Hand-over after Tuesday's visit to the drum-shop chain.

They want a folding, floor-standing hi-hat stand with its own pedal, for gigging drummers who also play a double bass-drum pedal. Expect 20,000 a year. Mid-priced: it must look and feel solid, but it isn't a luxury item.

**Cymbals**
- Standard 12.7 mm holes, up to 1.3 kg each.
- Lower cymbal set anywhere from 760 to 900 mm above the floor. It must hold 300 N at a hand torque of 2 to 3 N m, and height and direction must repeat after packing.
- Lower cymbal tilts by at least 3 degrees.

**Feel**
- At least 30 mm of free stroke.
- Toe travel is 0.85 to 1.15 times cymbal travel, all through the stroke.
- Starting force at the toe, without cymbals, between 15 and 60 N. The player adjusts it with a drum key (5.5 mm square), and the heaviest setting is at least half as much again as the lightest. Even the lightest must lift the cymbal.

**Loads**
- A firm foot pulls the upper cymbal down with 300 N. Count on a million strokes.
- Somebody will stand on the pedal: 1,000 N.

**Space**
- In front of the column, nothing further than 80 mm from the centreline, because the second bass pedal stands there.
- Feet turn at least 20 degrees either way round the column, to dodge other stands.
- Floor area within 650 mm square.
- At most 5 kg without cymbals. Packed, no piece longer than 750 mm, with no tool but the drum key.

Used indoors, on hard floors and carpet, where it mustn't creep.

We have presses, aluminium and zinc die casting, turning, milling, tube cutting and bending, welding, brazing, plating and painting, but no tube swaging. Suppliers cover mouldings, forgings, rubber, springs, textiles, wood and standard hardware.

**Design reasoning**

## What the foot does to the stand

The 300 N pull runs in a closed loop: foot, pedal, rod, upper cymbal, lower cymbal, column and back to the base. With two cymbals on it, the seat carries about 330 N. If the column's base stands directly on the floor, the legs only steady the stand.

The worst case for a leg is an uneven floor, with the base clear of it. The feet then share two thirds of about 375 N, and the pedal's far end takes the rest. With the legs straight behind, that is 125 N each; with the pair turned 20°, one foot carries about 150 N. With 1,000 N on the toe it carries 420 N: 420 × 151 / 247 = 257 MPa in the bars at the knee, where DC01 may yield at 140. They must be deeper or of stronger steel.

## Keeping the floor clear

| Choice | Taken | Alternative | Why it loses |
|---|---|---|---|
| Footing | two legs behind the column; the pedal's base plate is the third foot | three legs, 120° apart | at 280 mm reach, two feet stand 242 mm off the centreline in front of the column; 80 is allowed |
| Toe at rest | 5 mm in front of the rod | 21 mm in front | the chain is then upright at the bottom but leans 26° at the start, which misses the travel ratio and overloads the rod's thread |
| Return spring | 265 mm coil on the rod, inside the column | 100 mm coil, same wire and pitch | 2.5 N/mm adds 75 N over 30 mm of stroke, against 28 N |
| Pull rod | two lengths and a coupling | one length | 1,002 mm long; 750 is allowed |
| Height clamp | loose jaw on a split nylon liner | screw point on the tube | over 1,000 N on a small point marks a 1 mm wall |

The legs stand 120° apart. With the pair straight behind, the column's axis lies 139 mm inside the nearest tipping line, with the plate's front pad taken as a point on the centreline. With both leg collars slack, the pair turns round the column. At 25° that distance falls to 84 mm, and beyond that the stand tips easily. A tab under the lower collar therefore runs in a recess in the top of the frame's socket and ends the turn at 25°, either way. Without it the pair would turn to 109°, until a foot met the base plate.

## Pedal and chain

The footboard is hinged 276 mm in front of the column and slopes at 20°. A three-link 10B-1 chain joins its toe, 289 mm from the hinge, to a yoke on the rod. At rest the chain leans 6°; at the bottom it leans 16° the other way. The rod travels 90 mm before a boss under the board lands on the frame.

The board's length settles the lean. With the toe 13 mm nearer the hinge and a slope of 22°, the chain would lean 26° at rest. The toe would then start 1.35 times as fast as the cymbal, and 144 N sideways would load the rod's thread with ±91 MPa, where it endures about ±70. As built, the ratio starts at 289 / (271 − 100 × 0.10) = 1.11 and never falls below 0.98.

The lean costs most at the bottom. With 300 N on the cymbal, 148 N of spring and 20 N of weight to help, the chain pulls 428 N. That brings 428 × 0.28 = 120 N sideways, 22 mm below the end of the rod's thread. On an M7 root that is 2.64 N m / 18.9 mm³ = 140 MPa in bending, plus 428 N / 26 mm² = 16 MPa from the pull. The lower rod is therefore C45, with M7 cut on the full 7 mm bar and no relief groove. Two acetal bushes, 90 mm apart, take the side force. The lower one is then 122 mm above the yoke pin, and the rod sees 120 × 122 / 33.7 = 434 MPa there; normalised C45 yields at about 340. A higher stop under the board must end the stroke at about 60 mm, which leaves about 235 MPa there and ±58 in the thread.

## A soft spring that the player can reach

The coil has 1.8 mm wire, 14 mm outside diameter and 62 active turns, which gives 0.95 N/mm. Fitted 37 mm short, it preloads the rod with 35 N. Such a slender coil buckles, so it stands in a nylon sleeve with 1 mm of room a side. The rod is 1.7 mm away, so the coil leans on the nylon first.

The spring's lower seat is a collar inside the tube, screwed through a slot to a slider outside. The player slackens one key screw, lifts the slider by its hooks and tightens again. Its 29 mm of travel raises the preload to 63 N. At full stroke the force is 148 N, with about 30 mm left before the coil is solid.

## Height, tilt and clutch

The upper tube slides in a receiver on the lower tube. An M8 wing nut pushes the jaw against the liner. At 2 N m the bolt pulls 2 / (0.2 × 0.008) = 1,250 N. Two faces at an assumed friction of 0.2 hold 500 N. A memory lock on the upper tube also rests on the receiver, with its tab in a notch, so height and direction repeat.

The seat cup's sleeve is 11.5 mm across and the clutch stem 12 mm, so both pass the cymbal hole. A screw under the seat washer tilts the lower cymbal by 1° a turn.

As we can't swage tube, the upper tube's slim end is a separate formed neck, brazed in and polished flush before chroming.

## Folding

The upper leg collar slides up 113 mm and folds the legs. With its two key screws slack, the base plate drops 3 mm in its slots, clears the frame's foot and swings up 92° in front of the column, with the board held down on it. The upper tube lifts out and the upper rod unscrews.

## Materials and processes at 20,000 a year

| Pieces | Material | Process | What it asks of the shape |
|---|---|---|---|
| Frame, footboard, heel plate | aluminium A380 | die cast, then drilled, reamed or tapped; frame painted, the others polished | draft, hollow undersides with ribs |
| Leg collars, stop ring, slider, shoe, wings, wing nut, receiver, jaw, memory lock | zinc | die cast; all but the shoe chromed | draft; stock in the machined bores |
| Base plate, leg bars, stays, yoke, seat washer | steel DC01 | press dies | one thickness per piece |
| Column tubes | steel S235 | sawn, ends worked, chromed | stock sizes |
| Lower rod | C45 | turned, nickel plated | threads at the ends |
| Upper rod, spring holder, pin collar, clutch stem and nuts | 11SMnPb30 | turned | stock bar, plain bores |
| Spurs, wing studs, clamp bolt, tilt screw, neck | C10C | cold formed | modest heads |
| Return spring; small springs | spring steel; stainless 304 | coiled | closed ends |
| Seat cup, liner; rod bushes | PA6; acetal | injection moulded | draft, even walls |
| Spring sleeve | PA6 | cut from tube | stock size |
| Feet; pads, cushion | rubber | moulded; cut | pocket under the bars' size |
| Felts | felt | die cut; the 14 mm clutch felts by laser | flat rings |

Bought: chain, hinge bushes, rivets, pins, clip, coupling, key screws, nuts, washers and standard screws.

## Order of assembly

1. Rivet legs and stays to their collars, push on the feet, and slide the set and the stop ring on the lower tube.
2. Build the spring unit on the lower rod, push it in from below and screw the slider to it through the slot.
3. Add guide bush, frame, cushion, yoke and lock nut.
4. Press on and pin the receiver; fit liner, jaw, bolt and wing nut.
5. Join board, heel, chain and base plate; the toe pin goes in now, as the frame's posts leave no room for it later. Fix them to the frame, pin the chain to the yoke and fit the spurs.
6. Screw in the upper rod, lower the finished seat tube over it and add the clutch.

## Check against the brief

| Target | Verdict |
|---|---|
| 12.7 mm cymbal holes | met: 11.5 and 12 mm |
| Seat 760 to 900 mm | met: 747 to 945 mm at the heaviest spring setting, from 718 at the lightest |
| Holds 300 N at 2 to 3 N m | to be tested; 500 N estimated at 2 N m |
| Height and direction repeat | met: the memory lock lands on the receiver, and its tab's 0.4 mm of play a side is under 1° |
| Tilt of 3° | met: 4° at four turns |
| Free stroke of 30 mm | met: 90 mm |
| Travel ratio 0.85 to 1.15 throughout | met: 1.11 at the start, 0.98 at the least; 1.01 over the whole stroke |
| Starting force 15 to 60 N, adjustable by half | to be tested; with about 7 N of moving weight, (35 − 7) × 0.9 = 25 N to (63 − 7) × 0.9 = 50 N |
| Lightest setting lifts the cymbal | met: 35 − 7 − 13 leaves about 15 N |
| 300 N, a million strokes | missed at full stroke: 434 MPa in the rod at the guide bush, and (140 + 16) / 2 = ±78 MPa in the thread, which endures about ±70; to be tested once the stroke is shortened |
| 1,000 N on the pedal | missed on an uneven floor, where the leg bars are too weak; to be tested on a flat one, with 129 MPa estimated in the board, against a yield of 160 |
| 80 mm from the centreline | met: 71 mm, at the key screws |
| Feet turn 20° | met: 25° either way, up to the stop; the lower collar's set screw needs a 2.5 mm hexagon key |
| 650 mm square | met: 520 × 512 mm, about 570 deep with the legs turned 20° |
| 5 kg | met: 4.5 kg |
| Packed 750 mm, drum key only | met: about 640 mm |
| No creep on carpet | to be tested; two spurs reach almost 7 mm below floor level; the rubber's grip on hard floors needs a test too |
| Mid-priced | not costed; to be worked out before release |

Trade-offs I accept:
- The tilt screw has no stop at 4° and can pass 10°.
- The base plate relies on lying on the floor; it isn't stiff enough to carry a foot while hanging from its key screws. This one stays open: the plate must be stiffened, or the buyer asked.
- Footboard and heel plate are bare polished aluminium, for indoor use only.

design.py (build123d, millimetres) builds the pieces and their assembly, and ends with product, the parts list, where each made piece names the folder of its shop programs. Its other words: bodies: what moves as one, the first standing still; joins: how the copies of a body hold; joints: a tree, each at 0 in the pose drawn; after: joints that move first; holds_by: the pair that keeps a setting, or hand, or load; lifts_off: kept on by its weight, or free to be pulled out; lifted: off the floor for this move; stops: copies that meet at the end of a range; loops: pins that close a linkage; followers: pushed along until they touch; springs: their two ends; order: each copy with the way it comes from, and how far; show: about six seconds of the product at work; seat: steadied by a rider; digs: goes into the ground; carries: the load of its use; yearly: how many are made in a year; spec: the ratings, loads, sizes and flows of such a product; turn: leaves its place by turning. Part 1 of 2:

FILE: design.py
"""Two-legged hi-hat stand with a direct chain pull. The column stands on the z axis, the pedal points to -y."""
from collections import namedtuple
from math import acos, atan2, cos, degrees, radians, sin, sqrt, tan

from build123d import *


DRAFT, CORE_R = 1.5, 0.8  # of cast faces, and the radius at the bottom of cored pockets
PITCH = {4: 0.7, 5: 0.8, 6: 1, 7: 1, 8: 1.25, 10: 0.75, 12: 1}  # of each thread size; M10 and M12 are fine
UP, DOWN = (Align.CENTER, Align.CENTER, Align.MIN), (Align.CENTER, Align.CENTER, Align.MAX)
Drilling = namedtuple("Drilling", "kind d depth at along")  # kind: drill, ream or tap

# Base plate
PAD_L, PAD_W, PAD_T, PAD_Y = 70, 20, 1, (0, -277)
PLATE_T, PLATE_BEND, PLATE_TAPER = 2.5, 2.5, 5
DECK = PAD_T + PLATE_T
PLATE_END, PLATE_HALF, PLATE_CORNER, BAR_HALF = -338, 39, 8, 58
ARM_HALF, ARM_TOP, FLANGE_END, RELIEF = 14, 94, -249, 4
FLANGE = [(ARM_HALF, ARM_TOP, 3), (-ARM_HALF, ARM_TOP, 6), (-ARM_HALF, 30, 20), (-24, 17, 10), (FLANGE_END, 13, 2)]
FLANGE_LEAN, CREASE_Z, BEND_K = 5, 29, 0.38  # the flanges lean out and a slanting crease sets both arms parallel, in place of a twist
ARM_SCREW_Y, ARM_SCREW_Z, M6_CLEAR = -6, 77, 6.5
PLATE_DROP, ARM_BOSS_H = 3, 14  # with its key screws slack the plate drops clear of the frame's foot and swings up about them
RIB_L, RIB_W, RIB_H, RIB_Y = 190, 8, 3, -137
DIMPLE_D, DIMPLE_H, DIMPLE_HOLE = 12, 2, 4.5  # sink the heel screws' heads

# Frame
FRAME_HALF, POST_W, POST_FRONT, POST_BACK = 60, 9.5, 12, 8
ARCH_TOP, ARCH_UNDER, BAR_TOP, BAR_FRONT = 213, 198, 20, 24
SOCKET_D, SOCKET_Z, SOCKET_TOP, SOCKET_SCREW_Z = 38, 197, 235, 221
SOCKET_FLOOR, GUIDE_D, GUIDE_FLANGE, FRAME_WALL, CHANNEL_DEPTH, SPUR_THREAD = 202, 11, 2, 2.8, 14, 7.5
SPUR_X, SPUR_Y, SPUR_Z, SPUR_LEAN, SPUR_NOTCH = 44, -17, 17.5, 18, 9
SPUR_D, SPUR_L, SPUR_HEAD, SPUR_HEAD_H = 6, 41, 11, 7

# Footboard and heel, about the hinge axis
HINGE_Y, HINGE_Z, HINGE_D, HINGE_L, BOARD_SLOPE = -276, 18, 6, 70, 20
BOARD_TOP, BOARD_UNDER, TONGUE_W = 7, -4, 34
BOARD_RIM, BOARD_SKIN, RIB_PITCH, SIDE_RIB_L, PIN_GRIP = 4, 4.5, 60, 235, 0.03
BOARD_EDGE = [(36, 9.5), (34.5, 38), (33.5, 65), (34.5, 93), (38.5, 115), (44, 135), (48.5, 155), (49.5, 175), (46, 199), (38, 219), (28, 236), (19.5, 252), (17.5, 267), (17.5, 296)]
TOE_PIN, TOE_PIN_L, TOE_NOTCH, TOE_HOLE, TOE_BOSS = (289, 1.5), 32, 14.5, 256, 16
DOT_D, BAR_W, BAR_TO_DOT, TREAD_DEPTH = 8, 6, 11, 1.5
BOARD_DOTS = [(x, 61 + 15 * row) for row, x in enumerate((23.5, 23.5, 25, 26.5, 30.5, 35, 38, 38.5, 38, 35, 30.5, 24))]
HEEL_DOTS = [(x, -22.5 - 11 * row) for row, x in enumerate((27, 25.5, 21.5))]
HEEL_HALF, HEEL_FRONT, HEEL_BACK, HEEL_TOP, HEEL_SLOPE = 36.5, 7, -62, 7.5, 9
HEEL_WALL, HEEL_SCREWS = 3.5, [(-19, -22), (19, -22), (0, -41)]
BUSH_D, BUSH_L, BUSH_FLANGE, BUSH_T = 8, 10, 12, 1

# Chain: ISO 606 10B-1
CHAIN_PITCH, CHAIN_LINKS, ROLLER_D, CHAIN_INNER, CHAIN_WIDTH, CHAIN_OVER, LINK_H, LINK_WAIST = 15.875, 3, 10.16, 9.65, 13.28, 19.6, 14.73, 11.8
CHAIN_L = CHAIN_LINKS * CHAIN_PITCH
YOKE_T, YOKE_BEND, YOKE_GAP, YOKE_W, YOKE_DROP = 2.5, 2, 17, 16, 19.1  # the gap admits an 11 mm socket for the lock nut
YOKE_PIN_L, YOKE_PIN_GRIP, CLIP_GROOVE, CLIP_D, CLIP_T = 25, YOKE_GAP + 2 * YOKE_T + 0.3, 4, 9, 0.7  # DIN 6799 clip
RIVET_D, RIVET_HOLE, M7_NUT_H = 5, 5.2, 5.5
TOE_Y = HINGE_Y + TOE_PIN[0] * cos(radians(BOARD_SLOPE)) - TOE_PIN[1] * sin(radians(BOARD_SLOPE))
TOE_Z = HINGE_Z + TOE_PIN[0] * sin(radians(BOARD_SLOPE)) + TOE_PIN[1] * cos(radians(BOARD_SLOPE))
YOKE_PIN_Z = TOE_Z + sqrt(CHAIN_L**2 - TOE_Y**2)
YOKE_Z = YOKE_PIN_Z + YOKE_DROP
CUSHION_D, CUSHION_BORE, CUSHION_H = 23, 6.7, 12

# Column and rods
LOWER_D, LOWER_WALL, LOWER_Z, RECEIVER_Z = 25.4, 1.2, SOCKET_FLOOR + GUIDE_FLANGE, 588
SLIP_BORE, SIZED_D, PRESS_GRIP, LEAD_IN = 25.6, 25.3, 0.03, 0.8  # the tube's top end is sized for the receiver
TIGHT_BORE = SIZED_D - PRESS_GRIP
SLOT_W, SLOT_Z = 6.5, (275, 320)
UPPER_D, UPPER_WALL, NECK_D, NECK_L, TAPER_L, BLEND_R, BLEND_L = 22.2, 1, 16.5, 20, 37, 300, 12
UPPER_L, TAIL_CHAMFER, NECK_TIP, KNURL_L, NECK_BORE, NECK_LAP, BRAZE_GAP = 318, 0.5, 16, 8, 13, 8, 0.05  # the knurled neck wedges into the seat cup
NECK_TOP = BLEND_L + TAPER_L + NECK_L
ROD_D, ROD_BORE, ROD_TOP = 7, 7.4, 1178
ROD_THREAD, ROD_THREAD_L, ROD_Z, COUPLING_Z, COUPLING_L = 6, 12, 176, 618, 25

# Spring unit, inside the lower tube: a compression coil in a nylon sleeve
SPRING_D, SPRING_WIRE, SPRING_COILS, SPRING_FREE, SPRING_L, SPRING_Z = 14, 1.8, 62, 302, 265, 294  # 0.95 N/mm, 35 N at the lightest setting
PIN_COLLAR_D, PIN_COLLAR_BORE, PIN_COLLAR_Z, PIN_COLLAR_H = 22.6, 10, 271, 31
SPRING_SLEEVE_D, SPRING_SLEEVE_BORE, SPRING_SLEEVE_L, SPRING_SLEEVE_Z = 18, 16, 273, SPRING_Z - GUIDE_FLANGE
SLEEVE_SEAT_D, COLLAR_BUSH_BORE, ROD_BUSH_L = SPRING_SLEEVE_D - 0.1, 7.5, 4.5
GUIDE_FLANGE_D, COLLAR_FLANGE_D, GATE_FLAT = LOWER_D - 0.5, SPRING_SLEEVE_BORE - 0.5, 0.6  # a flat on each bush's flange sinks the gate's vestige
M5_CLEAR = 5.3  # ISO 273 fine, for the slider pin in the pin collar
PIN_COLLAR_Y = PIN_COLLAR_D / 2 + LOWER_WALL - LOWER_D / 2  # its screw draws it against the tube's wall
HOLDER_D, HOLDER_H, HOLDER_BORE, SPIGOT_D, SPIGOT_L, CROSS_PIN_D = 15, 8, 7.1, 10, 6, 2.5
HOLDER_Z = SPRING_Z + SPRING_L

# Tension slider, about its key screw
SLIDER_Z, SLIDER_PIN, SLIDER_BACK, SLIDER_FRONT = 278, 10.5, 10, 19
SLIDER_EDGE = [(11, -10, 3), (11, 16.5, 6), (26, 17.5, 1.5), (26, 22, 2.5), (14, 22.5, 6), (6, 16.5, 8)]
SLIDER_TRAVEL = SLOT_Z[1] - SLIDER_Z - SLIDER_PIN - 2.5

# Legs
SWIVEL, LEG_SPREAD = -4, 120
TURN, STOP_W, STOP_T, STOP_H, STOP_Y = 25, 10, 3.6, 4, 15.5  # a tab under the lower collar runs in a recess in the frame's socket and ends the legs' turn
COLLAR_D, COLLAR_H, RING_H, TOP_COLLAR_D, TOP_COLLAR_H = 37, 20, 9, 36, 25
LOW_PIVOT_Z, TOP_PIVOT_Z, PIVOT_R = SOCKET_TOP + COLLAR_H / 2, 405, 32
LUG_R, LUG_T, FORK_T, FORK_GAP, BOSS_W, BOSS_FRONT = 9, 6, 11, 3.5, 21, 25
NUT_SEAT, M6_NUT_H, SHOE_W, SHOE_H, SHOE_T, SHOE_EARS, SHOE_LIP = 3.5 - BOSS_FRONT, 5.2, 10, 17, 3.3, 15, 4
LEG_W, LEG_T, LEG_BEND, KNEE, LEG_L, STAY_W, STAY_L = 16, 3, 4, 176, 432, 14, 98
TOP_FLAT, KNEE_FLAT, LEG_BOW = 4.6, 3.1, 10.5  # from the middle of a leg to the middle of each bar
LEG_PATH = [(-LEG_W / 2, TOP_FLAT), (13, TOP_FLAT), (31, LEG_BOW), (148, LEG_BOW), (164, KNEE_FLAT), (188, KNEE_FLAT), (206, LEG_BOW), (355, LEG_BOW),
            (395, LEG_T / 2), (LEG_L + LEG_W / 2, LEG_T / 2)]
PIVOT_SPAN = TOP_PIVOT_Z - LOW_PIVOT_Z
LEG_ANGLE = acos((PIVOT_SPAN**2 + KNEE**2 - STAY_L**2) / (2 * PIVOT_SPAN * KNEE))
KNEE_R, KNEE_Z = PIVOT_R + KNEE * sin(LEG_ANGLE), TOP_PIVOT_Z - KNEE * cos(LEG_ANGLE)
FOOT_R, FOOT_T, FOOT_GRIP = 280, 22, 0.8
FOOT_EDGE = [(22.5, 0, 11), (-12, 0, 25), (-28, 14, 10), (-36, 61, 5), (-10, 70, 6)]

# Receiver and memory lock, about the lower tube's top
BLOCK_W, BLOCK_H, BLOCK_FRONT, SLEEVE_D, SLEEVE_L, BOLT_Y = 39, 23, 30, 34, 21.5, -18
SLIT, LEDGE_H, LEDGE_BORE, RECEIVER_PIN_Z = 2.5, 2, 23, -12  # the ledge stops the lower tube and carries the liner
LINER_D, LINER_H, LINER_HUG, NIB_D, NIB_H = 24.6, 20.5, 0.04, 4, 0.7
LINER_Z = LEDGE_H + LINER_H / 2
LINER_SEAT_D, LINER_SEAT_AT = 24.9, (0.09, -0.12)  # its play lies on the jaw's side, so that the clamped tube is on the axis
WINDOW_Y, WINDOW_W, WINDOW_H, WINDOW_END, JAW_PLAY, JAW_TRAVEL = -16, 18, 17, 1.5, 0.5, 1.2
BOLT_D, BOLT_L, BOLT_HEAD, BOLT_HEAD_H, BOLT_NECK = 8, 55, 15, 3, 3
LOCK_D, LOCK_H, LOCK_BORE, LOCK_EAR, LOCK_BACK, LOCK_SCREW_Y = 31, 17, 22.3, 11.8, 23.5, 16.5
TAB_W, TAB_H, TAB_T = 20, 5, 3
WING_HUB, WING_L, WING_T = 12, 26, 5.5
WING_EDGE = [(4, 6.5), (24, 10.5, 2), (24, 22, 2), (4, WING_L - 0.5)]
STUD_D, STUD_L = 6, 16
STUD_ROOT, STUD_HEAD = 22, 8  # cast into the wing

# Seat, about the cup's rim; sleeve and clutch stem pass the 12.7 mm (1/2 inch) cymbal hole
SEAT_Z, CUP_D, CUP_DEPTH, CUP_SOCKET_D, CUP_L, GUIDE_SLEEVE_D, GUIDE_SLEEVE_L = 931.5, 56, 12.5, 23.5, 34.5, 11.5, 24.5
CUP_WALL, CUP_RIBS, FUNNEL_D, FUNNEL_H = 2.5, 6, NECK_BORE + 0.4, 4.5  # the funnel leads the rod from the neck into the sleeve
NECK_Z = SEAT_Z - CUP_L + NECK_L - NECK_TOP
UPPER_Z = NECK_Z - UPPER_L
SEAT_D, SEAT_WASHER_T, SEAT_WASHER_HOLE, SEAT_FELT_T, FELT_HOLE = 54, 2, 13, 12, 12
TILT_X, TILT_LEAN, TILT_BOSS, TILT_D, TILT_L, TILT_HEAD, TILT_HEAD_H = 17.5, 12, 12.5, 5, 31, 9.5, 8

# Clutch, about the stem's lower end
CLUTCH_Z, STEM_D, STEM_L, STEM_HEAD, STEM_HEAD_H, CLUTCH_SCREW_Z = 1057, 12, 52, 19.5, 22, 67
BOTTOM_NUT_D, BOTTOM_NUT_H, FELT_D, FELT_T, NUT_D, NUT_HUB, NUT_H = 23, 9, 27, 14, 22, 17, 6
TIP_D, TIP_L = 10, 12  # the bottom nut's thread ends at a shoulder, against which the nut locks

# Compression springs that keep screws from walking: outside, wire, active coils, free and fitted length
SPUR_SPRING = (8.5, 1, 10, 31, 23.5)
TILT_SPRING = (7, 0.8, 8, 25, TILT_L + 0.3 - TILT_BOSS)


def mirrored(half):
    """The corners of a right half, followed by those of the left half."""
    return [*half, *[(-x, *rest) for x, *rest in reversed(half)]]


def outline(corners):
    """A face through (x, y) corners; a third number rounds that corner."""
    points = [corner[:2] for corner in corners]
    clockwise = sum((x1 - x0) * (y1 + y0) for (x0, y0), (x1, y1) in zip(points, points[1:] + points[:1])) > 0
    with BuildSketch() as face:
        Polygon(*(points[::-1] if clockwise else points), align=None)
        for x, y, *radius in corners:
            if radius:
                fillet(face.vertices().sort_by_distance((x, y, 0))[0], radius[0])
    return face.sketch


def turned(profile):
    """A round body about z from (radius, z) corners."""
    with BuildPart() as body:
        with BuildSketch(Plane.XZ):
            add(outline(profile))
        revolve(axis=Axis.Z)
    return body.part


def tube(outer, bore, length):
    with BuildPart() as body:
        with BuildSketch():
            Circle(outer / 2)
            Circle(bore / 2, mode=Mode.SUBTRACT)
        extrude(amount=length)
    return body.part


def drilled(blank, holes):
    """The blank with its machined holes; under a thread the tap drill goes two pitches further."""
    with BuildPart() as piece:
        add(blank)
        for hole in holes:
            with Locations(Plane(hole.at, z_dir=hole.along)):
                Cylinder(hole.d / 2, hole.depth, align=UP, mode=Mode.SUBTRACT)
                if hole.kind == "tap":
                    Cylinder((hole.d - PITCH[hole.d]) / 2, hole.depth + 2 * PITCH[hole.d], align=UP, mode=Mode.SUBTRACT)
    return piece.part


def bored(blank, d, z0, z1):
    with BuildPart() as piece:
        add(blank)
        with Locations((0, 0, z0)):
            Cylinder(d / 2, z1 - z0, align=UP, mode=Mode.SUBTRACT)
    return piece.part


def cored_mouth(bore, face, inward):
    """The end of a core's profile: stock in the bore, and a lead-in that stays as cast."""
    return [(bore / 2 - 0.3, face + inward * 2), (bore / 2 + LEAD_IN, face), (0, face)]


def edges_on(builder, plane):
    return builder.edges().filter_by(lambda edge: all(plane.contains(edge @ t, 0.001) for t in (0, 0.3, 1)))


def tread(plane, dots):
    """The recesses of a tread: a bar between two dots in each row."""
    with BuildPart() as recesses:
        with BuildSketch(plane):
            for x, y in dots:
                with Locations((0, y)):
                    SlotOverall(2 * (x - BAR_TO_DOT), BAR_W)
                with Locations((x, y), (-x, y)):
                    Circle(DOT_D / 2)
        extrude(amount=-TREAD_DEPTH, taper=12)
    return recesses.part


# ---------------------------------------------------------------- pedal
FLANGE_PLACE = Pos(BAR_HALF, 0) * Rot(0, 0, -PLATE_TAPER)  # the right flange's inner face, before it leans
BEND_Z = DECK + PLATE_BEND
LEANING = FLANGE_PLACE * Pos(-PLATE_BEND, 0, BEND_Z) * Rot(0, FLANGE_LEAN, 0) * Pos(PLATE_BEND, 0, -BEND_Z)
ARM_NORMAL = Plane(LEANING.inverse()).x_dir  # the pivot's axis, seen from the flange
CREASE = Plane((-PLATE_BEND, 0, CREASE_Z), x_dir=(0, -ARM_NORMAL.Z, ARM_NORMAL.Y), z_dir=(0, ARM_NORMAL.Y, ARM_NORMAL.Z))
CREASE_ANGLE = degrees(acos(ARM_NORMAL.X))
CREASE_W = (PLATE_BEND + BEND_K * PLATE_T) * radians(CREASE_ANGLE)
ARM_PLACE = LEANING * CREASE.location * Rot(CREASE_ANGLE, 0, 0) * Pos(0, 0, -CREASE_W) * CREASE.location.inverse()
ARM_X = ARM_PLACE.position.X
ARM_SEATS = [Plane((side * ARM_X, ARM_SCREW_Y, ARM_SCREW_Z), z_dir=(side, 0, 0)) for side in (1, -1)]
SPUR_SEATS = [Plane(Pos(side * SPUR_X, SPUR_Y, SPUR_Z) * Rot(SPUR_LEAN, 0, 0)) for side in (1, -1)]
NOTCH_Y = SPUR_Y + (SPUR_Z - PLATE_T) * tan(radians(SPUR_LEAN))
DIMPLES = [(x, HINGE_Y + y) for x, y in HEEL_SCREWS]


def on_flange(x, y):
    return tuple((FLANGE_PLACE * Pos(x, y)).position)[:2]


PLATE_BACK = on_flange(-PLATE_BEND, ARM_HALF)[1]
NOTCH = [(SPUR_X + side * SPUR_NOTCH / 2, *corner) for side in (-1, 1) for corner in [(PLATE_BACK, 2), (NOTCH_Y - SPUR_NOTCH / 2, 4)][::-side]]  # frees the spur as the plate swings
PLATE_FLOOR = [on_flange(-PLATE_BEND, ARM_HALF), on_flange(-PLATE_BEND, FLANGE_END), (*on_flange(-PLATE_BEND - RELIEF, FLANGE_END), 1.5),
               (*on_flange(-PLATE_BEND - RELIEF, FLANGE_END - RELIEF), 1.5), (PLATE_HALF, FLANGE_END - RELIEF, 1.5), (PLATE_HALF, PLATE_END, PLATE_CORNER)]


def make_base_plate():
    def embosses(z):
        with BuildPart() as forms:
            with BuildSketch(Plane.XY.offset(z)), Locations((0, RIB_Y)):
                SlotOverall(RIB_L + 2 * RIB_H, RIB_W + 2 * RIB_H, rotation=90)
            extrude(amount=RIB_H, taper=45)
            with Locations(*[(x, y, z) for x, y in DIMPLES]):
                Cone(DIMPLE_D / 2 + DIMPLE_H, DIMPLE_D / 2, DIMPLE_H, align=UP)
        return forms.part

    with BuildPart() as flat:
        with BuildSketch(Plane.YZ):
            add(outline([(ARM_HALF, BEND_Z), *FLANGE, (FLANGE_END, BEND_Z)]))
        extrude(amount=PLATE_T)
    with BuildPart() as flange:
        add(flat.part)
        split(bisect_by=CREASE, keep=Keep.BOTTOM)
        revolve(flange.faces().filter_by(CREASE)[0], Axis(CREASE.origin, CREASE.x_dir), CREASE_ANGLE)
        revolve(flange.faces().sort_by(Axis.Z)[0], Axis((-PLATE_BEND, 0, BEND_Z), (0, 1, 0)), 90 - FLANGE_LEAN)
    with BuildPart() as arm:
        add(flat.part)
        split(bisect_by=CREASE.offset(CREASE_W))
    with BuildPart() as plate:
        add([LEANING * flange.part, ARM_PLACE * arm.part])
        with BuildSketch(Plane.YZ), Locations((ARM_SCREW_Y, ARM_SCREW_Z + PLATE_DROP / 2)):
            SlotCenterToCenter(PLATE_DROP, M6_CLEAR, rotation=90)
        extrude(amount=ARM_X + 2 * PLATE_T, mode=Mode.SUBTRACT)
        mirror(about=Plane.YZ)
        with BuildSketch(Plane.XY.offset(PAD_T)):
            add(outline(mirrored(NOTCH + PLATE_FLOOR)))
        extrude(amount=PLATE_T)
        add(embosses(DECK))
        add(embosses(PAD_T), mode=Mode.SUBTRACT)
        with Locations(*DIMPLES):
            Hole(DIMPLE_HOLE / 2)
    return plate.part


def make_grip_pad():
    with BuildPart() as pad:
        with BuildSketch():
            RectangleRounded(PAD_L, PAD_W, 3)
        extrude(amount=PAD_T)
    return pad.part


def socket_core():
    pin, floor = GUIDE_D / 2 - 0.4, SOCKET_FLOOR + 0.3
    return turned([(0, SOCKET_Z), (pin - 0.4, SOCKET_Z), (pin, floor), (SLIP_BORE / 2 - 0.9, floor, 0.8), *cored_mouth(SLIP_BORE, SOCKET_TOP, -1)])


def bar_cores():
    """Pockets that lighten the bottom bar from below"""
    with BuildPart() as cores:
        with BuildSketch(Plane.XY.offset(DECK)), Locations((0, (POST_BACK - BAR_FRONT) / 2)), GridLocations(21, 0, 5, 1):
            RectangleRounded(18.5, 26, 3)
        extrude(amount=BAR_TOP - DECK, taper=3)
        split(bisect_by=SPUR_SEATS[0].offset(-SPUR_THREAD), keep=Keep.BOTTOM)
        fillet(edges_on(cores, SPUR_SEATS[0].offset(-SPUR_THREAD)), CORE_R)
    return cores.part

def frame_casting():
    inner = FRAME_HALF - POST_W
    foot = [(BAR_HALF - 8, -1), (BAR_HALF, 7), (BAR_HALF + 1, BAR_TOP)]
    outside = outline(mirrored([*foot, (FRAME_HALF, CREASE_Z + 2), (FRAME_HALF, 160, 150), (49, ARCH_TOP, 22), (14.5, ARCH_TOP, 12), (14.5, ARCH_TOP + 16)]))
    window = outline(mirrored([(inner, BAR_TOP, 11), (inner, 158, 140), (42, ARCH_UNDER, 16)]))
    back = Plane.XZ.offset(-POST_BACK)
    with BuildPart() as channel:  # posts and arch are open at the back, between the socket, screw bosses and bar
        extrude(back * offset(outside, -FRAME_WALL, mode=Mode.PRIVATE), amount=CHANNEL_DEPTH, taper=2)
        extrude(back * offset(window, FRAME_WALL, mode=Mode.PRIVATE), amount=CHANNEL_DEPTH, taper=-2, mode=Mode.SUBTRACT)
        for z, width, height in ((SOCKET_Z, SOCKET_D + 0.1, 40), (ARM_SCREW_Z, 130, 11), (0, 130, 2 * BAR_TOP - 3), (0, 2 * inner - 2, 60)):
            extrude(back * Pos(0, z) * outline(mirrored([(width / 2, -height / 2), (width / 2, height / 2)])), amount=CHANNEL_DEPTH, taper=-2, mode=Mode.SUBTRACT)
    with BuildPart() as frame:
        for depth in (POST_FRONT, -POST_BACK):
            extrude(Plane.XZ * outside, amount=depth, taper=PLATE_TAPER)
            extrude(Plane.XZ * window, amount=depth, taper=-PLATE_TAPER, mode=Mode.SUBTRACT)
        for end, radius in ((0, 2.5), (-1, 1.2)):
            fillet([edge for edge in frame.faces().sort_by(Axis.Y)[end].edges() if edge.center().Z > 8], radius)
        with BuildPart() as apron:  # its sloping top seats the spurs' springs
            extrude(Plane.XZ * outline(mirrored(foot)), amount=BAR_FRONT, taper=PLATE_TAPER)
            split(bisect_by=SPUR_SEATS[0], keep=Keep.BOTTOM)
        with BuildSketch(Plane.XZ), Locations((0, ARM_SCREW_Z)), GridLocations(2 * ARM_X - POST_W / 2, 0, 2, 1):  # seats for the plate's arms
            Rectangle(POST_W / 2, ARM_BOSS_H)
        extrude(amount=POST_FRONT - 0.5, taper=0.6)
        split(bisect_by=Plane.XY.offset(DECK))
        add(channel.part, mode=Mode.SUBTRACT)
        add(turned([(0, SOCKET_Z), (CUSHION_D / 2, SOCKET_Z), (SOCKET_D / 2, SOCKET_Z + 1, 2), (SOCKET_D / 2, SOCKET_TOP), (0, SOCKET_TOP)]))
        add([socket_core(), bar_cores()], mode=Mode.SUBTRACT)
        with BuildSketch(Plane.XY.offset(SOCKET_TOP)):  # recess for the lower collar's tab, drawn with the socket's core
            add(outline(mirrored([tuple((Rot(0, 0, -TURN) * Pos(STOP_W / 2, y)).position)[:2] for y in (10, 26)])))
        extrude(amount=-STOP_H - 0.5, taper=2, mode=Mode.SUBTRACT)
    return frame.part


FRAME_HOLES = [Drilling("tap", 5, 10, (0, -SOCKET_D / 2, SOCKET_SCREW_Z), (0, 1, 0)),
               *[Drilling("tap", 6, 13, seat.origin, -seat.z_dir) for seat in ARM_SEATS],
               *[Drilling("tap", SPUR_D, 20, seat.origin, -seat.z_dir) for seat in SPUR_SEATS]]


def make_frame():
    socket = bored(frame_casting(), SLIP_BORE, SOCKET_FLOOR, SOCKET_TOP)
    return drilled(bored(socket, GUIDE_D, SOCKET_Z, SOCKET_FLOOR), FRAME_HOLES)


def board_section(z, inset, edge=BOARD_EDGE):
    right = [(x - inset, y) for x, y in edge]
    right[0], right[-1] = (right[0][0], right[0][1] + inset), (right[-1][0], right[-1][1] - inset)
    with BuildSketch(Plane.XY.offset(z)) as section:
        with BuildLine():
            sides = [Spline(*[(side * x, y) for x, y in right]) for side in (1, -1)]
            for end in (0, 1):
                Line(sides[0] @ end, sides[1] @ end)
        make_face()
    return section.sketch


def footboard_casting():
    shoulder, tip, roof = BOARD_EDGE[0][1], BOARD_EDGE[-1][1], BOARD_TOP - BOARD_SKIN
    with BuildPart() as hollow:  # ribbed underside
        edge = [*BOARD_EDGE[:-2], (BOARD_EDGE[-1][0], TOE_HOLE + 23)]
        loft([board_section(BOARD_UNDER, BOARD_RIM, edge), board_section(roof, BOARD_RIM + 0.5, edge)])
        with BuildSketch(Plane.XY.offset(BOARD_UNDER)), Locations((0, shoulder + 2)):
            RectangleRounded(TONGUE_W - 12, 11, 2)
        extrude(amount=roof - BOARD_UNDER, taper=4)
        with BuildSketch(Plane.XY.offset(roof)), Locations((0, tip / 2)):
            with GridLocations(0, RIB_PITCH, 1, 3):
                Rectangle(110, BOARD_RIM)
            Rectangle(6, tip)
            with Locations((0, (SIDE_RIB_L - tip) / 2)), GridLocations(TONGUE_W - 6, 0, 2, 1):
                RectangleRounded(6, SIDE_RIB_L, 2)
        extrude(amount=BOARD_UNDER - roof, taper=4, mode=Mode.SUBTRACT)
    with BuildPart() as board:
        loft([board_section(BOARD_UNDER, 0.2), board_section(0, 0), board_section(BOARD_TOP, 0.3)], ruled=True)
        with BuildPart() as tongue:
            with BuildSketch(), Locations((0, (shoulder - BOARD_TOP) / 2)):
                Rectangle(TONGUE_W, shoulder + BOARD_TOP + 4)
            extrude(amount=BOARD_TOP, both=True, taper=DRAFT)
            with BuildSketch(Plane.YZ):
                Circle(BOARD_TOP)
                Polygon((0, BOARD_UNDER), (shoulder + 1, BOARD_UNDER), (shoulder + 1, BOARD_TOP), (0, BOARD_TOP), align=None)
            extrude(amount=TONGUE_W, both=True, mode=Mode.INTERSECT)
        add(hollow.part, mode=Mode.SUBTRACT)
        with BuildSketch(), Locations((0, tip)):
            RectangleRounded(TOE_NOTCH, 2 * (tip - TOE_PIN[0] + 10), 1.5)
        extrude(amount=BOARD_TOP, both=True, taper=-3, mode=Mode.SUBTRACT)
        add(tread(Plane.XY.offset(BOARD_TOP), BOARD_DOTS), mode=Mode.SUBTRACT)
        with Locations((0, TOE_HOLE, BOARD_TOP)):
            Cone(5.5, 6.2, TOE_BOSS, align=DOWN)  # lands on the frame at the end of the stroke
            Cone(3, 5.5, 2.5, align=DOWN, mode=Mode.SUBTRACT)
        with BuildSketch(), Locations((0, TOE_HOLE)):
            Circle(2.7)
        extrude(amount=TOE_BOSS, both=True, taper=-2, mode=Mode.SUBTRACT)
    return board.part


FOOTBOARD_HOLES = [Drilling("ream", HINGE_D - PIN_GRIP, TONGUE_W + 2, (TONGUE_W / 2, 0, 0), (-1, 0, 0)),
                   Drilling("ream", RIVET_D - PIN_GRIP, 2 * BOARD_EDGE[-1][0] + 4, (BOARD_EDGE[-1][0] + 1, *TOE_PIN), (-1, 0, 0))]


def make_footboard():
    return drilled(footboard_casting(), FOOTBOARD_HOLES)


HEEL_BASE = DECK - HINGE_Z
EAR_X = TONGUE_W / 2 + BUSH_T + 0.2


def heel_casting():
    top = Plane(Pos(0, 0, HEEL_TOP) * Rot(HEEL_SLOPE, 0, 0))
    notch = BOARD_TOP + 1.5

    def plan(inset, front):
        return Pos(0, 0, HEEL_BASE) * outline(mirrored([(HEEL_HALF - inset, front, 1.5), (HEEL_HALF - inset, HEEL_BACK + inset, 29 - inset)]))

    with BuildPart() as hollow:  # cored from below round three screw bosses
        extrude(plan(HEEL_WALL, -HEEL_FRONT), amount=20, taper=3)
        with BuildSketch(Plane.XY.offset(HEEL_BASE)):
            RectangleRounded(2 * (EAR_X + HEEL_WALL), 2 * (notch + HEEL_WALL), 3)
        extrude(amount=20, taper=-3, mode=Mode.SUBTRACT)
        split(bisect_by=top.offset(-BOARD_SKIN), keep=Keep.BOTTOM)
        with Locations(*[(x, y, HEEL_BASE + DIMPLE_H) for x, y in HEEL_SCREWS]):
            Cone(4, 4.8, 18, align=UP, mode=Mode.SUBTRACT)
        with BuildSketch(Plane.XY.offset(HEEL_BASE)), GridLocations(HEEL_HALF + EAR_X, 0, 2, 1):
            RectangleRounded(11, 7, 2)
        extrude(amount=7.5, taper=3)
        fillet(edges_on(hollow, top.offset(-BOARD_SKIN)) + edges_on(hollow, Plane.XY.offset(HEEL_BASE + 7.5)), CORE_R)
    with BuildPart() as heel:
        extrude(plan(0, HEEL_FRONT), amount=25, taper=1)
        split(bisect_by=top, keep=Keep.BOTTOM)
        with BuildSketch(Plane.XY.offset(HEEL_BASE)):
            RectangleRounded(2 * EAR_X - 0.5, 2 * notch, 1)
        extrude(amount=25, taper=-1, mode=Mode.SUBTRACT)
        add([hollow.part, tread(top, HEEL_DOTS)], mode=Mode.SUBTRACT)
    return heel.part


HEEL_HOLES = [Drilling("ream", BUSH_D, 2 * HEEL_HALF + 1, (HEEL_HALF, 0, 0), (-1, 0, 0)),
              *[Drilling("tap", 4, 8.6, (x, y, HEEL_BASE + DIMPLE_H), (0, 0, 1)) for x, y in HEEL_SCREWS]]


def make_heel_plate():
    return drilled(heel_casting(), HEEL_HOLES)


def yoke_blank():
    half = YOKE_GAP / 2
    with BuildPart() as yoke:
        with BuildSketch(Plane.XZ):
            add(outline(mirrored([(half + YOKE_T, -2 * YOKE_DROP), (half + YOKE_T, 0, YOKE_BEND + YOKE_T)])))
            add(outline(mirrored([(half, -2 * YOKE_DROP), (half, -YOKE_T, YOKE_BEND)])), mode=Mode.SUBTRACT)
        extrude(amount=YOKE_W / 2, both=True)
        with BuildSketch(Plane.YZ):
            SlotCenterToCenter(2 * YOKE_DROP, YOKE_W, rotation=90)
            with Locations((0, -YOKE_DROP)):
                Circle(RIVET_HOLE / 2, mode=Mode.SUBTRACT)
        extrude(amount=YOKE_GAP, both=True, mode=Mode.INTERSECT)
    return yoke.part


YOKE_HOLES = [Drilling("tap", ROD_D, YOKE_T + 2, (0, 0, 0), (0, 0, -1))]


def make_yoke():
    return drilled(yoke_blank(), YOKE_HOLES)


def knurled_screw(d, length, head, head_h, point):
    """Profile of a screw with a knurled head above z = 0 and a point of that length."""
    return [(0, -length), (max(d / 2 - point * 0.6, 0.4), -length), (d / 2, point - length), (d / 2, 0), (head / 2 - 0.8, 0), (head / 2, 0.8),
            (head / 2, head_h - 1.2), (head / 2 - 1.2, head_h), (0, head_h)]


SPUR = knurled_screw(SPUR_D, SPUR_L, SPUR_HEAD, SPUR_HEAD_H, 4)


def make_spur():
    return turned(SPUR)


def make_spur_spring():
    outer, wire, *_, fitted = SPUR_SPRING
    return tube(outer, outer - 2 * wire, fitted)


def make_cushion():
    return tube(CUSHION_D, CUSHION_BORE, CUSHION_H)


# ---------------------------------------------------------------- column
def rod_bush(bore, d, flange):
    with BuildPart() as bush:
        add(hollow_turned([(d / 2, -ROD_BUSH_L), (d / 2, 0), (flange / 2, 0), (flange / 2, GUIDE_FLANGE)], bore))
        split(bisect_by=Plane.YZ.offset(flange / 2 - GATE_FLAT), keep=Keep.BOTTOM)
    return bush.part


def make_guide_bush():
    """Guides the rod in the frame; the tube's end keeps it in"""
    return rod_bush(ROD_BORE, GUIDE_D - 0.1, GUIDE_FLANGE_D)


def make_collar_bush():
    """Takes the chain's side pull in the pin collar; the spring stands on its flange"""
    return rod_bush(COLLAR_BUSH_BORE, PIN_COLLAR_BORE - 0.1, COLLAR_FLANGE_D)


def make_spring_sleeve():
    """Keeps the long coil straight and off the rod"""
    return tube(SPRING_SLEEVE_D, SPRING_SLEEVE_BORE, SPRING_SLEEVE_L)


LOWER_L = RECEIVER_Z - LOWER_Z
SLOT_MIDDLE, SLOT_L = sum(SLOT_Z) / 2 - LOWER_Z, SLOT_Z[1] - SLOT_Z[0]
SIZED_END = [(SIZED_D / 2 - 0.3, LOWER_L), (SIZED_D / 2, LOWER_L - 1), (SIZED_D / 2, LOWER_L - SLEEVE_L), (LOWER_D / 2, LOWER_L - SLEEVE_L - 0.5)]
LOWER_TUBE_HOLES = [Drilling("drill", 3.5, 4, (0, LOWER_D / 2, LOWER_L + RECEIVER_PIN_Z), (0, -1, 0))]


def make_lower_tube():
    with BuildPart() as column:
        add(hollow_turned([*SIZED_END, (LOWER_D / 2, 0)], LOWER_D - 2 * LOWER_WALL))
        with BuildSketch(Plane.XZ), Locations((0, SLOT_MIDDLE)):
            SlotOverall(SLOT_L, SLOT_W, rotation=90)
        extrude(amount=LOWER_D, mode=Mode.SUBTRACT)
    return drilled(column.part, LOWER_TUBE_HOLES)


TAIL = [(UPPER_D / 2 - TAIL_CHAMFER, 0), (UPPER_D / 2, 3 * TAIL_CHAMFER)]
LAP_R = UPPER_D / 2 - UPPER_WALL - BRAZE_GAP
NECK = [(LAP_R, -NECK_LAP), (LAP_R, 0), (UPPER_D / 2, 0), (UPPER_D / 2, BLEND_L, BLEND_R), (NECK_D / 2, BLEND_L + TAPER_L), (NECK_D / 2, BLEND_L + TAPER_L + KNURL_L),
        (NECK_TIP / 2, NECK_TOP)]
NECK_FUNNEL = [(NECK_BORE / 2, NECK_TOP / 2), (LAP_R - 1, 3 - NECK_LAP), (LAP_R - 0.4, -NECK_LAP)]  # leads the rod in


def make_upper_tube():
    return hollow_turned([*TAIL, (UPPER_D / 2, UPPER_L)], UPPER_D - 2 * UPPER_WALL)


def make_neck():
    return turned([*NECK_FUNNEL, *NECK, (NECK_BORE / 2, NECK_TOP)])


def threaded_end(d, length, relief=2):
    """Profile of a thread from its tip at z = 0 to the shoulder, with chamfer and relief."""
    root = d / 2 - 0.7 * PITCH[d]
    return [(root, 0), (d / 2, d / 2 - root), (d / 2, length - relief), (root, length - relief), (root, length)]


LOWER_ROD_L = COUPLING_Z + ROD_THREAD_L - ROD_Z
UPPER_ROD_Z = COUPLING_Z + COUPLING_L - ROD_THREAD_L
UPPER_ROD_L = ROD_TOP - UPPER_ROD_Z
ROD_END = [*threaded_end(ROD_THREAD, ROD_THREAD_L), (ROD_D / 2, ROD_THREAD_L)]
ROD_FOOT = threaded_end(ROD_D, ROD_THREAD_L)[:2]
LOWER_ROD_HOLES = [Drilling("drill", CROSS_PIN_D, ROD_D + 1, (ROD_D / 2, 0, HOLDER_Z + HOLDER_H / 2 - ROD_Z), (-1, 0, 0))]


def make_lower_rod():
    """The chain bends the yoke end, so that is threaded M7 on the full bar, without a relief."""
    return drilled(turned([(0, 0), *ROD_FOOT, *[(r, LOWER_ROD_L - z) for r, z in reversed(ROD_END)], (0, LOWER_ROD_L)]), LOWER_ROD_HOLES)


def make_upper_rod():
    return turned([(0, 0), *ROD_END, (ROD_D / 2, UPPER_ROD_L - 1), (ROD_D / 2 - 1, UPPER_ROD_L), (0, UPPER_ROD_L)])


def make_return_spring():
    return tube(SPRING_D, SPRING_D - 2 * SPRING_WIRE, SPRING_L)


HOLDER = [(SPIGOT_D / 2 - 0.5, -SPIGOT_L), (SPIGOT_D / 2, 0.5 - SPIGOT_L), (SPIGOT_D / 2, 0), (HOLDER_D / 2, 0), (HOLDER_D / 2, HOLDER_H)]
HOLDER_HOLES = [Drilling("drill", CROSS_PIN_D, HOLDER_D + 1, (HOLDER_D / 2, 0, HOLDER_H / 2), (-1, 0, 0))]


def hollow_turned(outside, bore):
    return turned([(bore / 2, outside[0][1]), *outside, (bore / 2, outside[-1][1])])


def make_spring_holder():
    return drilled(hollow_turned(HOLDER, HOLDER_BORE), HOLDER_HOLES)


PIN_COLLAR = [(PIN_COLLAR_D / 2 - 0.3, PIN_COLLAR_H), (PIN_COLLAR_D / 2, PIN_COLLAR_H - 0.3), (PIN_COLLAR_D / 2, 0)]
PIN_COLLAR_HOLES = [Drilling("tap", 6, PIN_COLLAR_D / 2, (0, -PIN_COLLAR_D / 2, SLIDER_Z - PIN_COLLAR_Z), (0, 1, 0)),
                    Drilling("drill", M5_CLEAR, 11, (0, -PIN_COLLAR_D / 2, SLIDER_Z + SLIDER_PIN - PIN_COLLAR_Z), (0, 1, 0))]


def make_pin_collar():
    collar = bored(hollow_turned(PIN_COLLAR, PIN_COLLAR_BORE), SLEEVE_SEAT_D, SPRING_SLEEVE_Z - PIN_COLLAR_Z, PIN_COLLAR_H)
    return drilled(collar, PIN_COLLAR_HOLES)


def tube_saddle():
    """The room of the plated lower tube."""
    with BuildPart() as saddle:
        Cylinder(LOWER_D / 2 + 0.04, 60)
    return saddle.part


def slider_casting():
    with BuildPart() as slider:
        with BuildSketch(Plane.XZ.offset(SLIDER_BACK)):
            add(outline(mirrored(SLIDER_EDGE)))
        extrude(amount=SLIDER_FRONT - SLIDER_BACK, taper=3)
        fillet(slider.faces().sort_by(Axis.Y)[0].edges(), 0.8)
        add(tube_saddle(), mode=Mode.SUBTRACT)
    return slider.part


SLIDER_HOLES = [Drilling("drill", M6_CLEAR, 9, (0, -SLIDER_FRONT, 0), (0, 1, 0)), Drilling("tap", 5, 9, (0, -SLIDER_FRONT, SLIDER_PIN), (0, 1, 0))]


def make_tension_slider():
    return drilled(slider_casting(), SLIDER_HOLES)


def neck_core():
    """The square seat of the bolt's neck."""
    with BuildPart() as core:
        with BuildSketch(Plane.YZ.offset(-BLOCK_W / 2)), Locations((BOLT_Y, BLOCK_H / 2)):
            Rectangle(BOLT_D + 0.7, BOLT_D + 0.7)
        extrude(amount=BOLT_NECK + 0.3, taper=2)
    return core.part


def receiver_core():
    """The bores as cast: the tube's socket below the ledge, the liner's seat above it."""
    socket = [*reversed(cored_mouth(TIGHT_BORE, -SLEEVE_L, 1)), (TIGHT_BORE / 2 - 0.7, 0)]
    seat = [(LINER_SEAT_D / 2 - 0.7, LEDGE_H), *cored_mouth(LINER_SEAT_D, BLOCK_H, -1)]
    return turned([*socket, (LEDGE_BORE / 2, 0), (LEDGE_BORE / 2 + 0.05, LEDGE_H), *seat])


def window_core(play=0, proud=0):
    """The jaw's window in the side of the block; with play, the jaw itself, which bears on the window's front wall."""
    with BuildPart() as core:
        with BuildSketch(Plane.YZ.offset(BLOCK_W / 2 + proud)), Locations((WINDOW_Y - play / 2, BLOCK_H / 2)):
            RectangleRounded(WINDOW_W - play, WINDOW_H - play, 1.5 + play)
        extrude(amount=WINDOW_END - BLOCK_W / 2, taper=DRAFT)
    return core.part


def receiver_casting():
    half = BLOCK_W / 2
    with BuildPart() as receiver:
        with BuildSketch():
            add(outline(mirrored([(half, -BLOCK_FRONT, 2), (half, half, half - 0.5)])))
        extrude(amount=BLOCK_H, taper=0.6)
        with BuildSketch():
            Circle(SLEEVE_D / 2)
        extrude(amount=-SLEEVE_L, taper=1)
        with BuildSketch(Plane.XY.offset(BLOCK_H)), Locations((0, -BLOCK_FRONT)):  # notch for the memory lock's tab
            Rectangle(TAB_W + 0.8, 2 * (TAB_T + 0.8))
        extrude(amount=-TAB_H - 0.3, taper=2, mode=Mode.SUBTRACT)
        with BuildSketch():  # cored from below
            add(outline([(-2.5, -23, 1), (5.5 - half, -23, 1), (2.5 - half, -6, 0.8), (-10.5, -14.5, 8), (-2.5, -17.5, 1)]))
        extrude(amount=BLOCK_H - 3, taper=DRAFT, mode=Mode.SUBTRACT)
        add([receiver_core(), neck_core(), window_core()], mode=Mode.SUBTRACT)
    return receiver.part

RECEIVER_HOLES = [Drilling("drill", BOLT_D + 0.4, BLOCK_W / 2 + 3, (-BLOCK_W / 2, BOLT_Y, BLOCK_H / 2), (1, 0, 0)),
                  Drilling("drill", 3, 6, (0, SLEEVE_D / 2, RECEIVER_PIN_Z), (0, -1, 0)),
                  Drilling("drill", NIB_D + 0.3, 9, (0, BLOCK_W / 2, LINER_Z), (0, -1, 0))]


def make_receiver():
    with BuildPart() as receiver:
        add(bored(receiver_casting(), TIGHT_BORE, -SLEEVE_L, 0))
        with Locations((*LINER_SEAT_AT, LEDGE_H)):
            Cylinder(LINER_SEAT_D / 2, BLOCK_H, align=UP, mode=Mode.SUBTRACT)
    return drilled(receiver.part, RECEIVER_HOLES)

def make_jaw():
    """The wing nut pushes it along the bolt against the liner"""
    with BuildPart() as jaw:
        add(window_core(JAW_PLAY, JAW_TRAVEL))
        with Locations(Plane((BLOCK_W / 2 + JAW_TRAVEL, BOLT_Y, BLOCK_H / 2), z_dir=(-1, 0, 0))):
            Cone(BOLT_D / 2 + 0.4, BOLT_D / 2 + 0.9, BLOCK_W / 2, align=UP, mode=Mode.SUBTRACT)
    return bored(jaw.part, LINER_D, 0, BLOCK_H)


def liner_core():
    """Half of the liner's straight bore, from its middle up to its lead-in."""
    r = (UPPER_D - LINER_HUG) / 2
    return turned([(0, 0), (r, 0), (r, LINER_H / 2 - 1.2), (r + LEAD_IN, LINER_H / 2), (0, LINER_H / 2)])


def make_liner():
    """Split sleeve between the receiver and the upper tube, about its middle. It goes in from above, and its nib snaps into a hole"""
    with BuildPart() as liner:
        with BuildSketch():
            Circle(LINER_D / 2)
            Polygon((-SLIT, -LINER_D), (SLIT, -LINER_D), (0, 0), align=None, mode=Mode.SUBTRACT)
        extrude(amount=LINER_H / 2)
        add(liner_core(), mode=Mode.SUBTRACT)
        mirror(about=Plane.XY)
        with Locations(Plane((0, LINER_D / 2, 0), z_dir=(0, 1, 0))):
            add(turned([(0, -0.5), (NIB_D / 2, -0.5), (NIB_D / 2, NIB_H, NIB_H), (0, NIB_H)]))
    return liner.part


def lock_casting():
    nose = BLOCK_FRONT - 0.3
    slope = Plane((0, -nose, 6), z_dir=(0, -2, 3))
    with BuildPart() as lock:
        with BuildSketch():
            Circle(LOCK_D / 2)
            add(outline(mirrored([(TAB_W / 2, -nose, 1), (LOCK_D / 2 - 0.6, -4), (LOCK_EAR, 4), (LOCK_EAR, LOCK_BACK, 2)])))
        extrude(amount=LOCK_H, taper=1)
        split(bisect_by=slope, keep=Keep.BOTTOM)
        with BuildSketch(), Locations((0, TAB_T / 2 - nose)):
            RectangleRounded(TAB_W, TAB_T, 1)
        extrude(amount=-TAB_H, taper=2)
        Cone(LOCK_BORE / 2 - 0.7, LOCK_BORE / 2 - 0.3, LOCK_H, align=UP, mode=Mode.SUBTRACT)
        with BuildSketch(Plane.XY.offset(LOCK_H)), Locations((0, LOCK_BACK)):
            Rectangle(SLIT, 2 * LOCK_BACK)
        extrude(amount=-LOCK_H, taper=1, mode=Mode.SUBTRACT)
        with BuildPart(mode=Mode.SUBTRACT) as pocket:  # the nose is cored from below
            with BuildSketch(), Locations((0, -19)):
                RectangleRounded(17, 10, 2)
            extrude(amount=LOCK_H - 4, taper=2)
            split(bisect_by=slope.offset(-3), keep=Keep.BOTTOM)
            fillet(edges_on(pocket, slope.offset(-3)), CORE_R)
    return lock.part


LOCK_HOLES = [Drilling("drill", M6_CLEAR, LOCK_EAR - 0.9, (-LOCK_EAR, LOCK_SCREW_Y, LOCK_H / 2), (1, 0, 0)),
              Drilling("tap", 6, 2 * LOCK_EAR + 2, (-LOCK_EAR, LOCK_SCREW_Y, LOCK_H / 2), (1, 0, 0))]


def make_memory_lock():
    return drilled(bored(lock_casting(), LOCK_BORE, 0, LOCK_H), LOCK_HOLES)


BOLT = [(0, -BOLT_L), (BOLT_D / 2 - 0.8, -BOLT_L), (BOLT_D / 2, 0.8 - BOLT_L), (BOLT_D / 2, 0),
        (BOLT_HEAD / 2, 0), (BOLT_HEAD / 2, 0.8), (BOLT_HEAD / 4, BOLT_HEAD_H, 10), (0, BOLT_HEAD_H)]


def make_clamp_bolt():
    with BuildPart() as bolt:
        add(turned(BOLT))
        Box(BOLT_D, BOLT_D, BOLT_NECK, align=DOWN)
    return bolt.part


def wing_casting():
    with BuildPart() as wing:
        with BuildSketch(Plane.XZ):
            add(outline(mirrored(WING_EDGE)))
        extrude(amount=WING_T / 2, both=True, taper=12)
        add(turned([(0, 0), (WING_HUB / 2, 0, 0.5), (WING_HUB / 2, WING_L - 0.5, 1), (0, WING_L)]))
    return wing.part


WING_NUT_HOLES = [Drilling("tap", BOLT_D, 19, (0, 0, 0), (0, 0, 1))]
STUD = [(0, -STUD_L), (STUD_D / 2 - 0.7, -STUD_L), (STUD_D / 2, 0.7 - STUD_L), (STUD_D / 2, STUD_ROOT - 5), (STUD_HEAD / 2, STUD_ROOT - 5), (STUD_HEAD / 2, STUD_ROOT), (0, STUD_ROOT)]


def make_wing_nut():
    return drilled(wing_casting(), WING_NUT_HOLES)


def make_wing_stud():
    return turned(STUD)


def make_wing():
    with BuildPart() as wing:
        add(wing_casting())
        add(make_wing_stud(), mode=Mode.SUBTRACT)
    return wing.part


# ---------------------------------------------------------------- legs
LEG_WAYS = [90 - LEG_SPREAD / 2, 90 + LEG_SPREAD / 2]


def collar_casting(d, height, boss_w, boss_front):
    """A ring about its middle plane with a screw boss in front and stock in the bore."""
    with BuildPart() as collar:
        with BuildSketch():
            Circle(d / 2)
        extrude(amount=height / 2, both=True, taper=DRAFT)
        with BuildSketch(), Locations((0, -boss_front / 2)):
            RectangleRounded(boss_w, boss_front, 2)
        extrude(amount=height / 2, both=True, taper=DRAFT)
        with BuildSketch():
            Circle(SLIP_BORE / 2 - 0.45)
        extrude(amount=height / 2, both=True, taper=-1, mode=Mode.SUBTRACT)
    return collar.part


def lug(thickness, gap=0):
    """A pivot lug along x with a round end; with a gap it is a fork, whose lower corner is square."""
    with BuildPart() as ear:
        with BuildSketch(), Locations((PIVOT_R, 0)):
            Rectangle(2 * (PIVOT_R - 15), thickness)
        extrude(amount=LUG_R, both=True, taper=1)
        with BuildSketch(Plane.XZ):
            with Locations((PIVOT_R / 2, 0)):
                SlotCenterToCenter(PIVOT_R, 2 * LUG_R)
            if gap:
                add(outline([(0, 0), (PIVOT_R + LUG_R, 0), (PIVOT_R + LUG_R - 0.2, -LUG_R, 1.5), (0, -LUG_R)]))
        extrude(amount=thickness, both=True, mode=Mode.INTERSECT)
        if gap:
            with BuildSketch(), Locations((PIVOT_R, 0)):
                Rectangle(2 * PIVOT_R - COLLAR_D + 4, gap)
            extrude(amount=LUG_R, both=True, taper=-DRAFT, mode=Mode.SUBTRACT)
    return ear.part


def pivot_holes(thickness):
    places = [Plane.XZ.rotated((0, 0, way)) for way in LEG_WAYS]
    return [Drilling("drill", RIVET_HOLE, thickness + 0.5, place.from_local_coords((PIVOT_R, 0, thickness / 2)), -place.z_dir) for place in places]


SET_BOSS = COLLAR_D / 2 + 2
RING_HOLES = [Drilling("tap", 5, 11, (0, -SET_BOSS, 0), (0, 1, 0))]
LOWER_COLLAR_HOLES = [*RING_HOLES, *pivot_holes(FORK_T)]
UPPER_COLLAR_HOLES = [Drilling("drill", M6_CLEAR, 15, (0, -BOSS_FRONT, 0), (0, 1, 0)), *pivot_holes(LUG_T)]


def ring_casting():
    return collar_casting(COLLAR_D, RING_H, 11, SET_BOSS)


def lower_collar_casting():
    with BuildPart() as collar:
        add(collar_casting(COLLAR_D, COLLAR_H, 11, SET_BOSS))
        with PolarLocations(0, 2, LEG_WAYS[0], 2 * LEG_SPREAD):
            add(lug(FORK_T, FORK_GAP))
        with BuildSketch(Plane.XY.offset(-COLLAR_H / 2)), Locations((0, STOP_Y)):
            Rectangle(STOP_W, STOP_T)
        extrude(amount=-STOP_H, taper=2)
    return collar.part


def shoe_pocket():
    """Cored from above; the wing screw's nut and the shoe stand on its two steps"""
    with BuildPart() as pocket:
        for front, floor in ((NUT_SEAT, 6), (NUT_SEAT + M6_NUT_H, SHOE_H / 2)):
            with BuildSketch(Plane.XY.offset(TOP_COLLAR_H / 2)), Locations((0, front - 0.3)):
                Rectangle(SHOE_W + 1, -front - 8, align=(Align.CENTER, Align.MIN))
            extrude(amount=-TOP_COLLAR_H / 2 - floor, taper=1)
    return pocket.part


def ear_grooves():
    """Cored from below up to the middle, on both sides of the pocket; their roofs hold the shoe's ears down"""
    with BuildPart() as grooves:
        with BuildSketch(), Locations((0, -LOWER_D / 2 - SHOE_T - 0.3)), GridLocations(SHOE_EARS - 2.4, 0, 2, 1):
            Rectangle(3, 8, align=(Align.CENTER, Align.MIN))
        extrude(amount=-TOP_COLLAR_H / 2, taper=-DRAFT)
    return grooves.part


def upper_collar_casting():
    with BuildPart() as collar:
        add(collar_casting(TOP_COLLAR_D, TOP_COLLAR_H, BOSS_W, BOSS_FRONT))
        with PolarLocations(0, 2, LEG_WAYS[0], 2 * LEG_SPREAD):
            add(lug(LUG_T))
        add([shoe_pocket(), ear_grooves()], mode=Mode.SUBTRACT)
    return collar.part


def make_shoe():
    """Spreads the wing screw's force on the tube. It goes in from the bore, so the tube shuts it in, and its lip covers the nut"""
    back = Plane.XZ.offset(LOWER_D / 2 + SHOE_T)
    with BuildPart() as shoe:
        with BuildSketch(back):
            RectangleRounded(SHOE_W, SHOE_H, 1)
        extrude(amount=-2 * SHOE_T, taper=DRAFT)
        with BuildSketch(back), Locations((0, -SHOE_H / 4)):
            RectangleRounded(SHOE_EARS, SHOE_H / 2 - 0.8, 1)
        extrude(amount=-SHOE_T, taper=DRAFT)
        with BuildSketch(back), Locations((0, SHOE_H / 2 - 1.2)):
            RectangleRounded(SHOE_W - 2, 2, 0.6)
        extrude(amount=SHOE_LIP, taper=2)
        add(tube_saddle(), mode=Mode.SUBTRACT)
    return shoe.part


def make_stop_ring():
    return drilled(bored(ring_casting(), SLIP_BORE, -RING_H, RING_H), RING_HOLES)


def make_lower_collar():
    return drilled(bored(lower_collar_casting(), SLIP_BORE, -COLLAR_H, COLLAR_H), LOWER_COLLAR_HOLES)


def make_upper_collar():
    return drilled(bored(upper_collar_casting(), SLIP_BORE, -TOP_COLLAR_H, TOP_COLLAR_H), UPPER_COLLAR_HOLES)


def make_leg_bar():
    """Along x from the top pivot; z = 0 is the middle of the pair."""
    with BuildPart() as bar:
        with BuildLine(Plane.XZ):
            FilletPolyline(*LEG_PATH, radius=LEG_BEND + LEG_T / 2)
        with BuildSketch(Plane.YZ.offset(LEG_PATH[0][0])), Locations((0, TOP_FLAT)):
            Rectangle(LEG_W, LEG_T)
        sweep()
        with BuildSketch():
            with Locations((LEG_L / 2, 0)):
                SlotCenterToCenter(LEG_L, LEG_W)
            with Locations((0, 0), (KNEE, 0)):
                Circle(RIVET_HOLE / 2, mode=Mode.SUBTRACT)
        extrude(amount=LEG_W, both=True, mode=Mode.INTERSECT)
    return bar.part


def make_stay():
    with BuildPart() as stay:
        with BuildSketch():
            with Locations((STAY_L / 2, 0)):
                SlotCenterToCenter(STAY_L, STAY_W)
            with Locations((0, 0), (STAY_L, 0)):
                Circle(RIVET_HOLE / 2, mode=Mode.SUBTRACT)
        extrude(amount=LEG_T / 2, both=True)
    return stay.part


LEG_PLACE = Pos(PIVOT_R, TOP_PIVOT_Z) * Rot(0, 0, degrees(LEG_ANGLE) - 90)  # in the upright plane of a leg
FOOT_SOCKET = Pos(-FOOT_R, 0) * LEG_PLACE
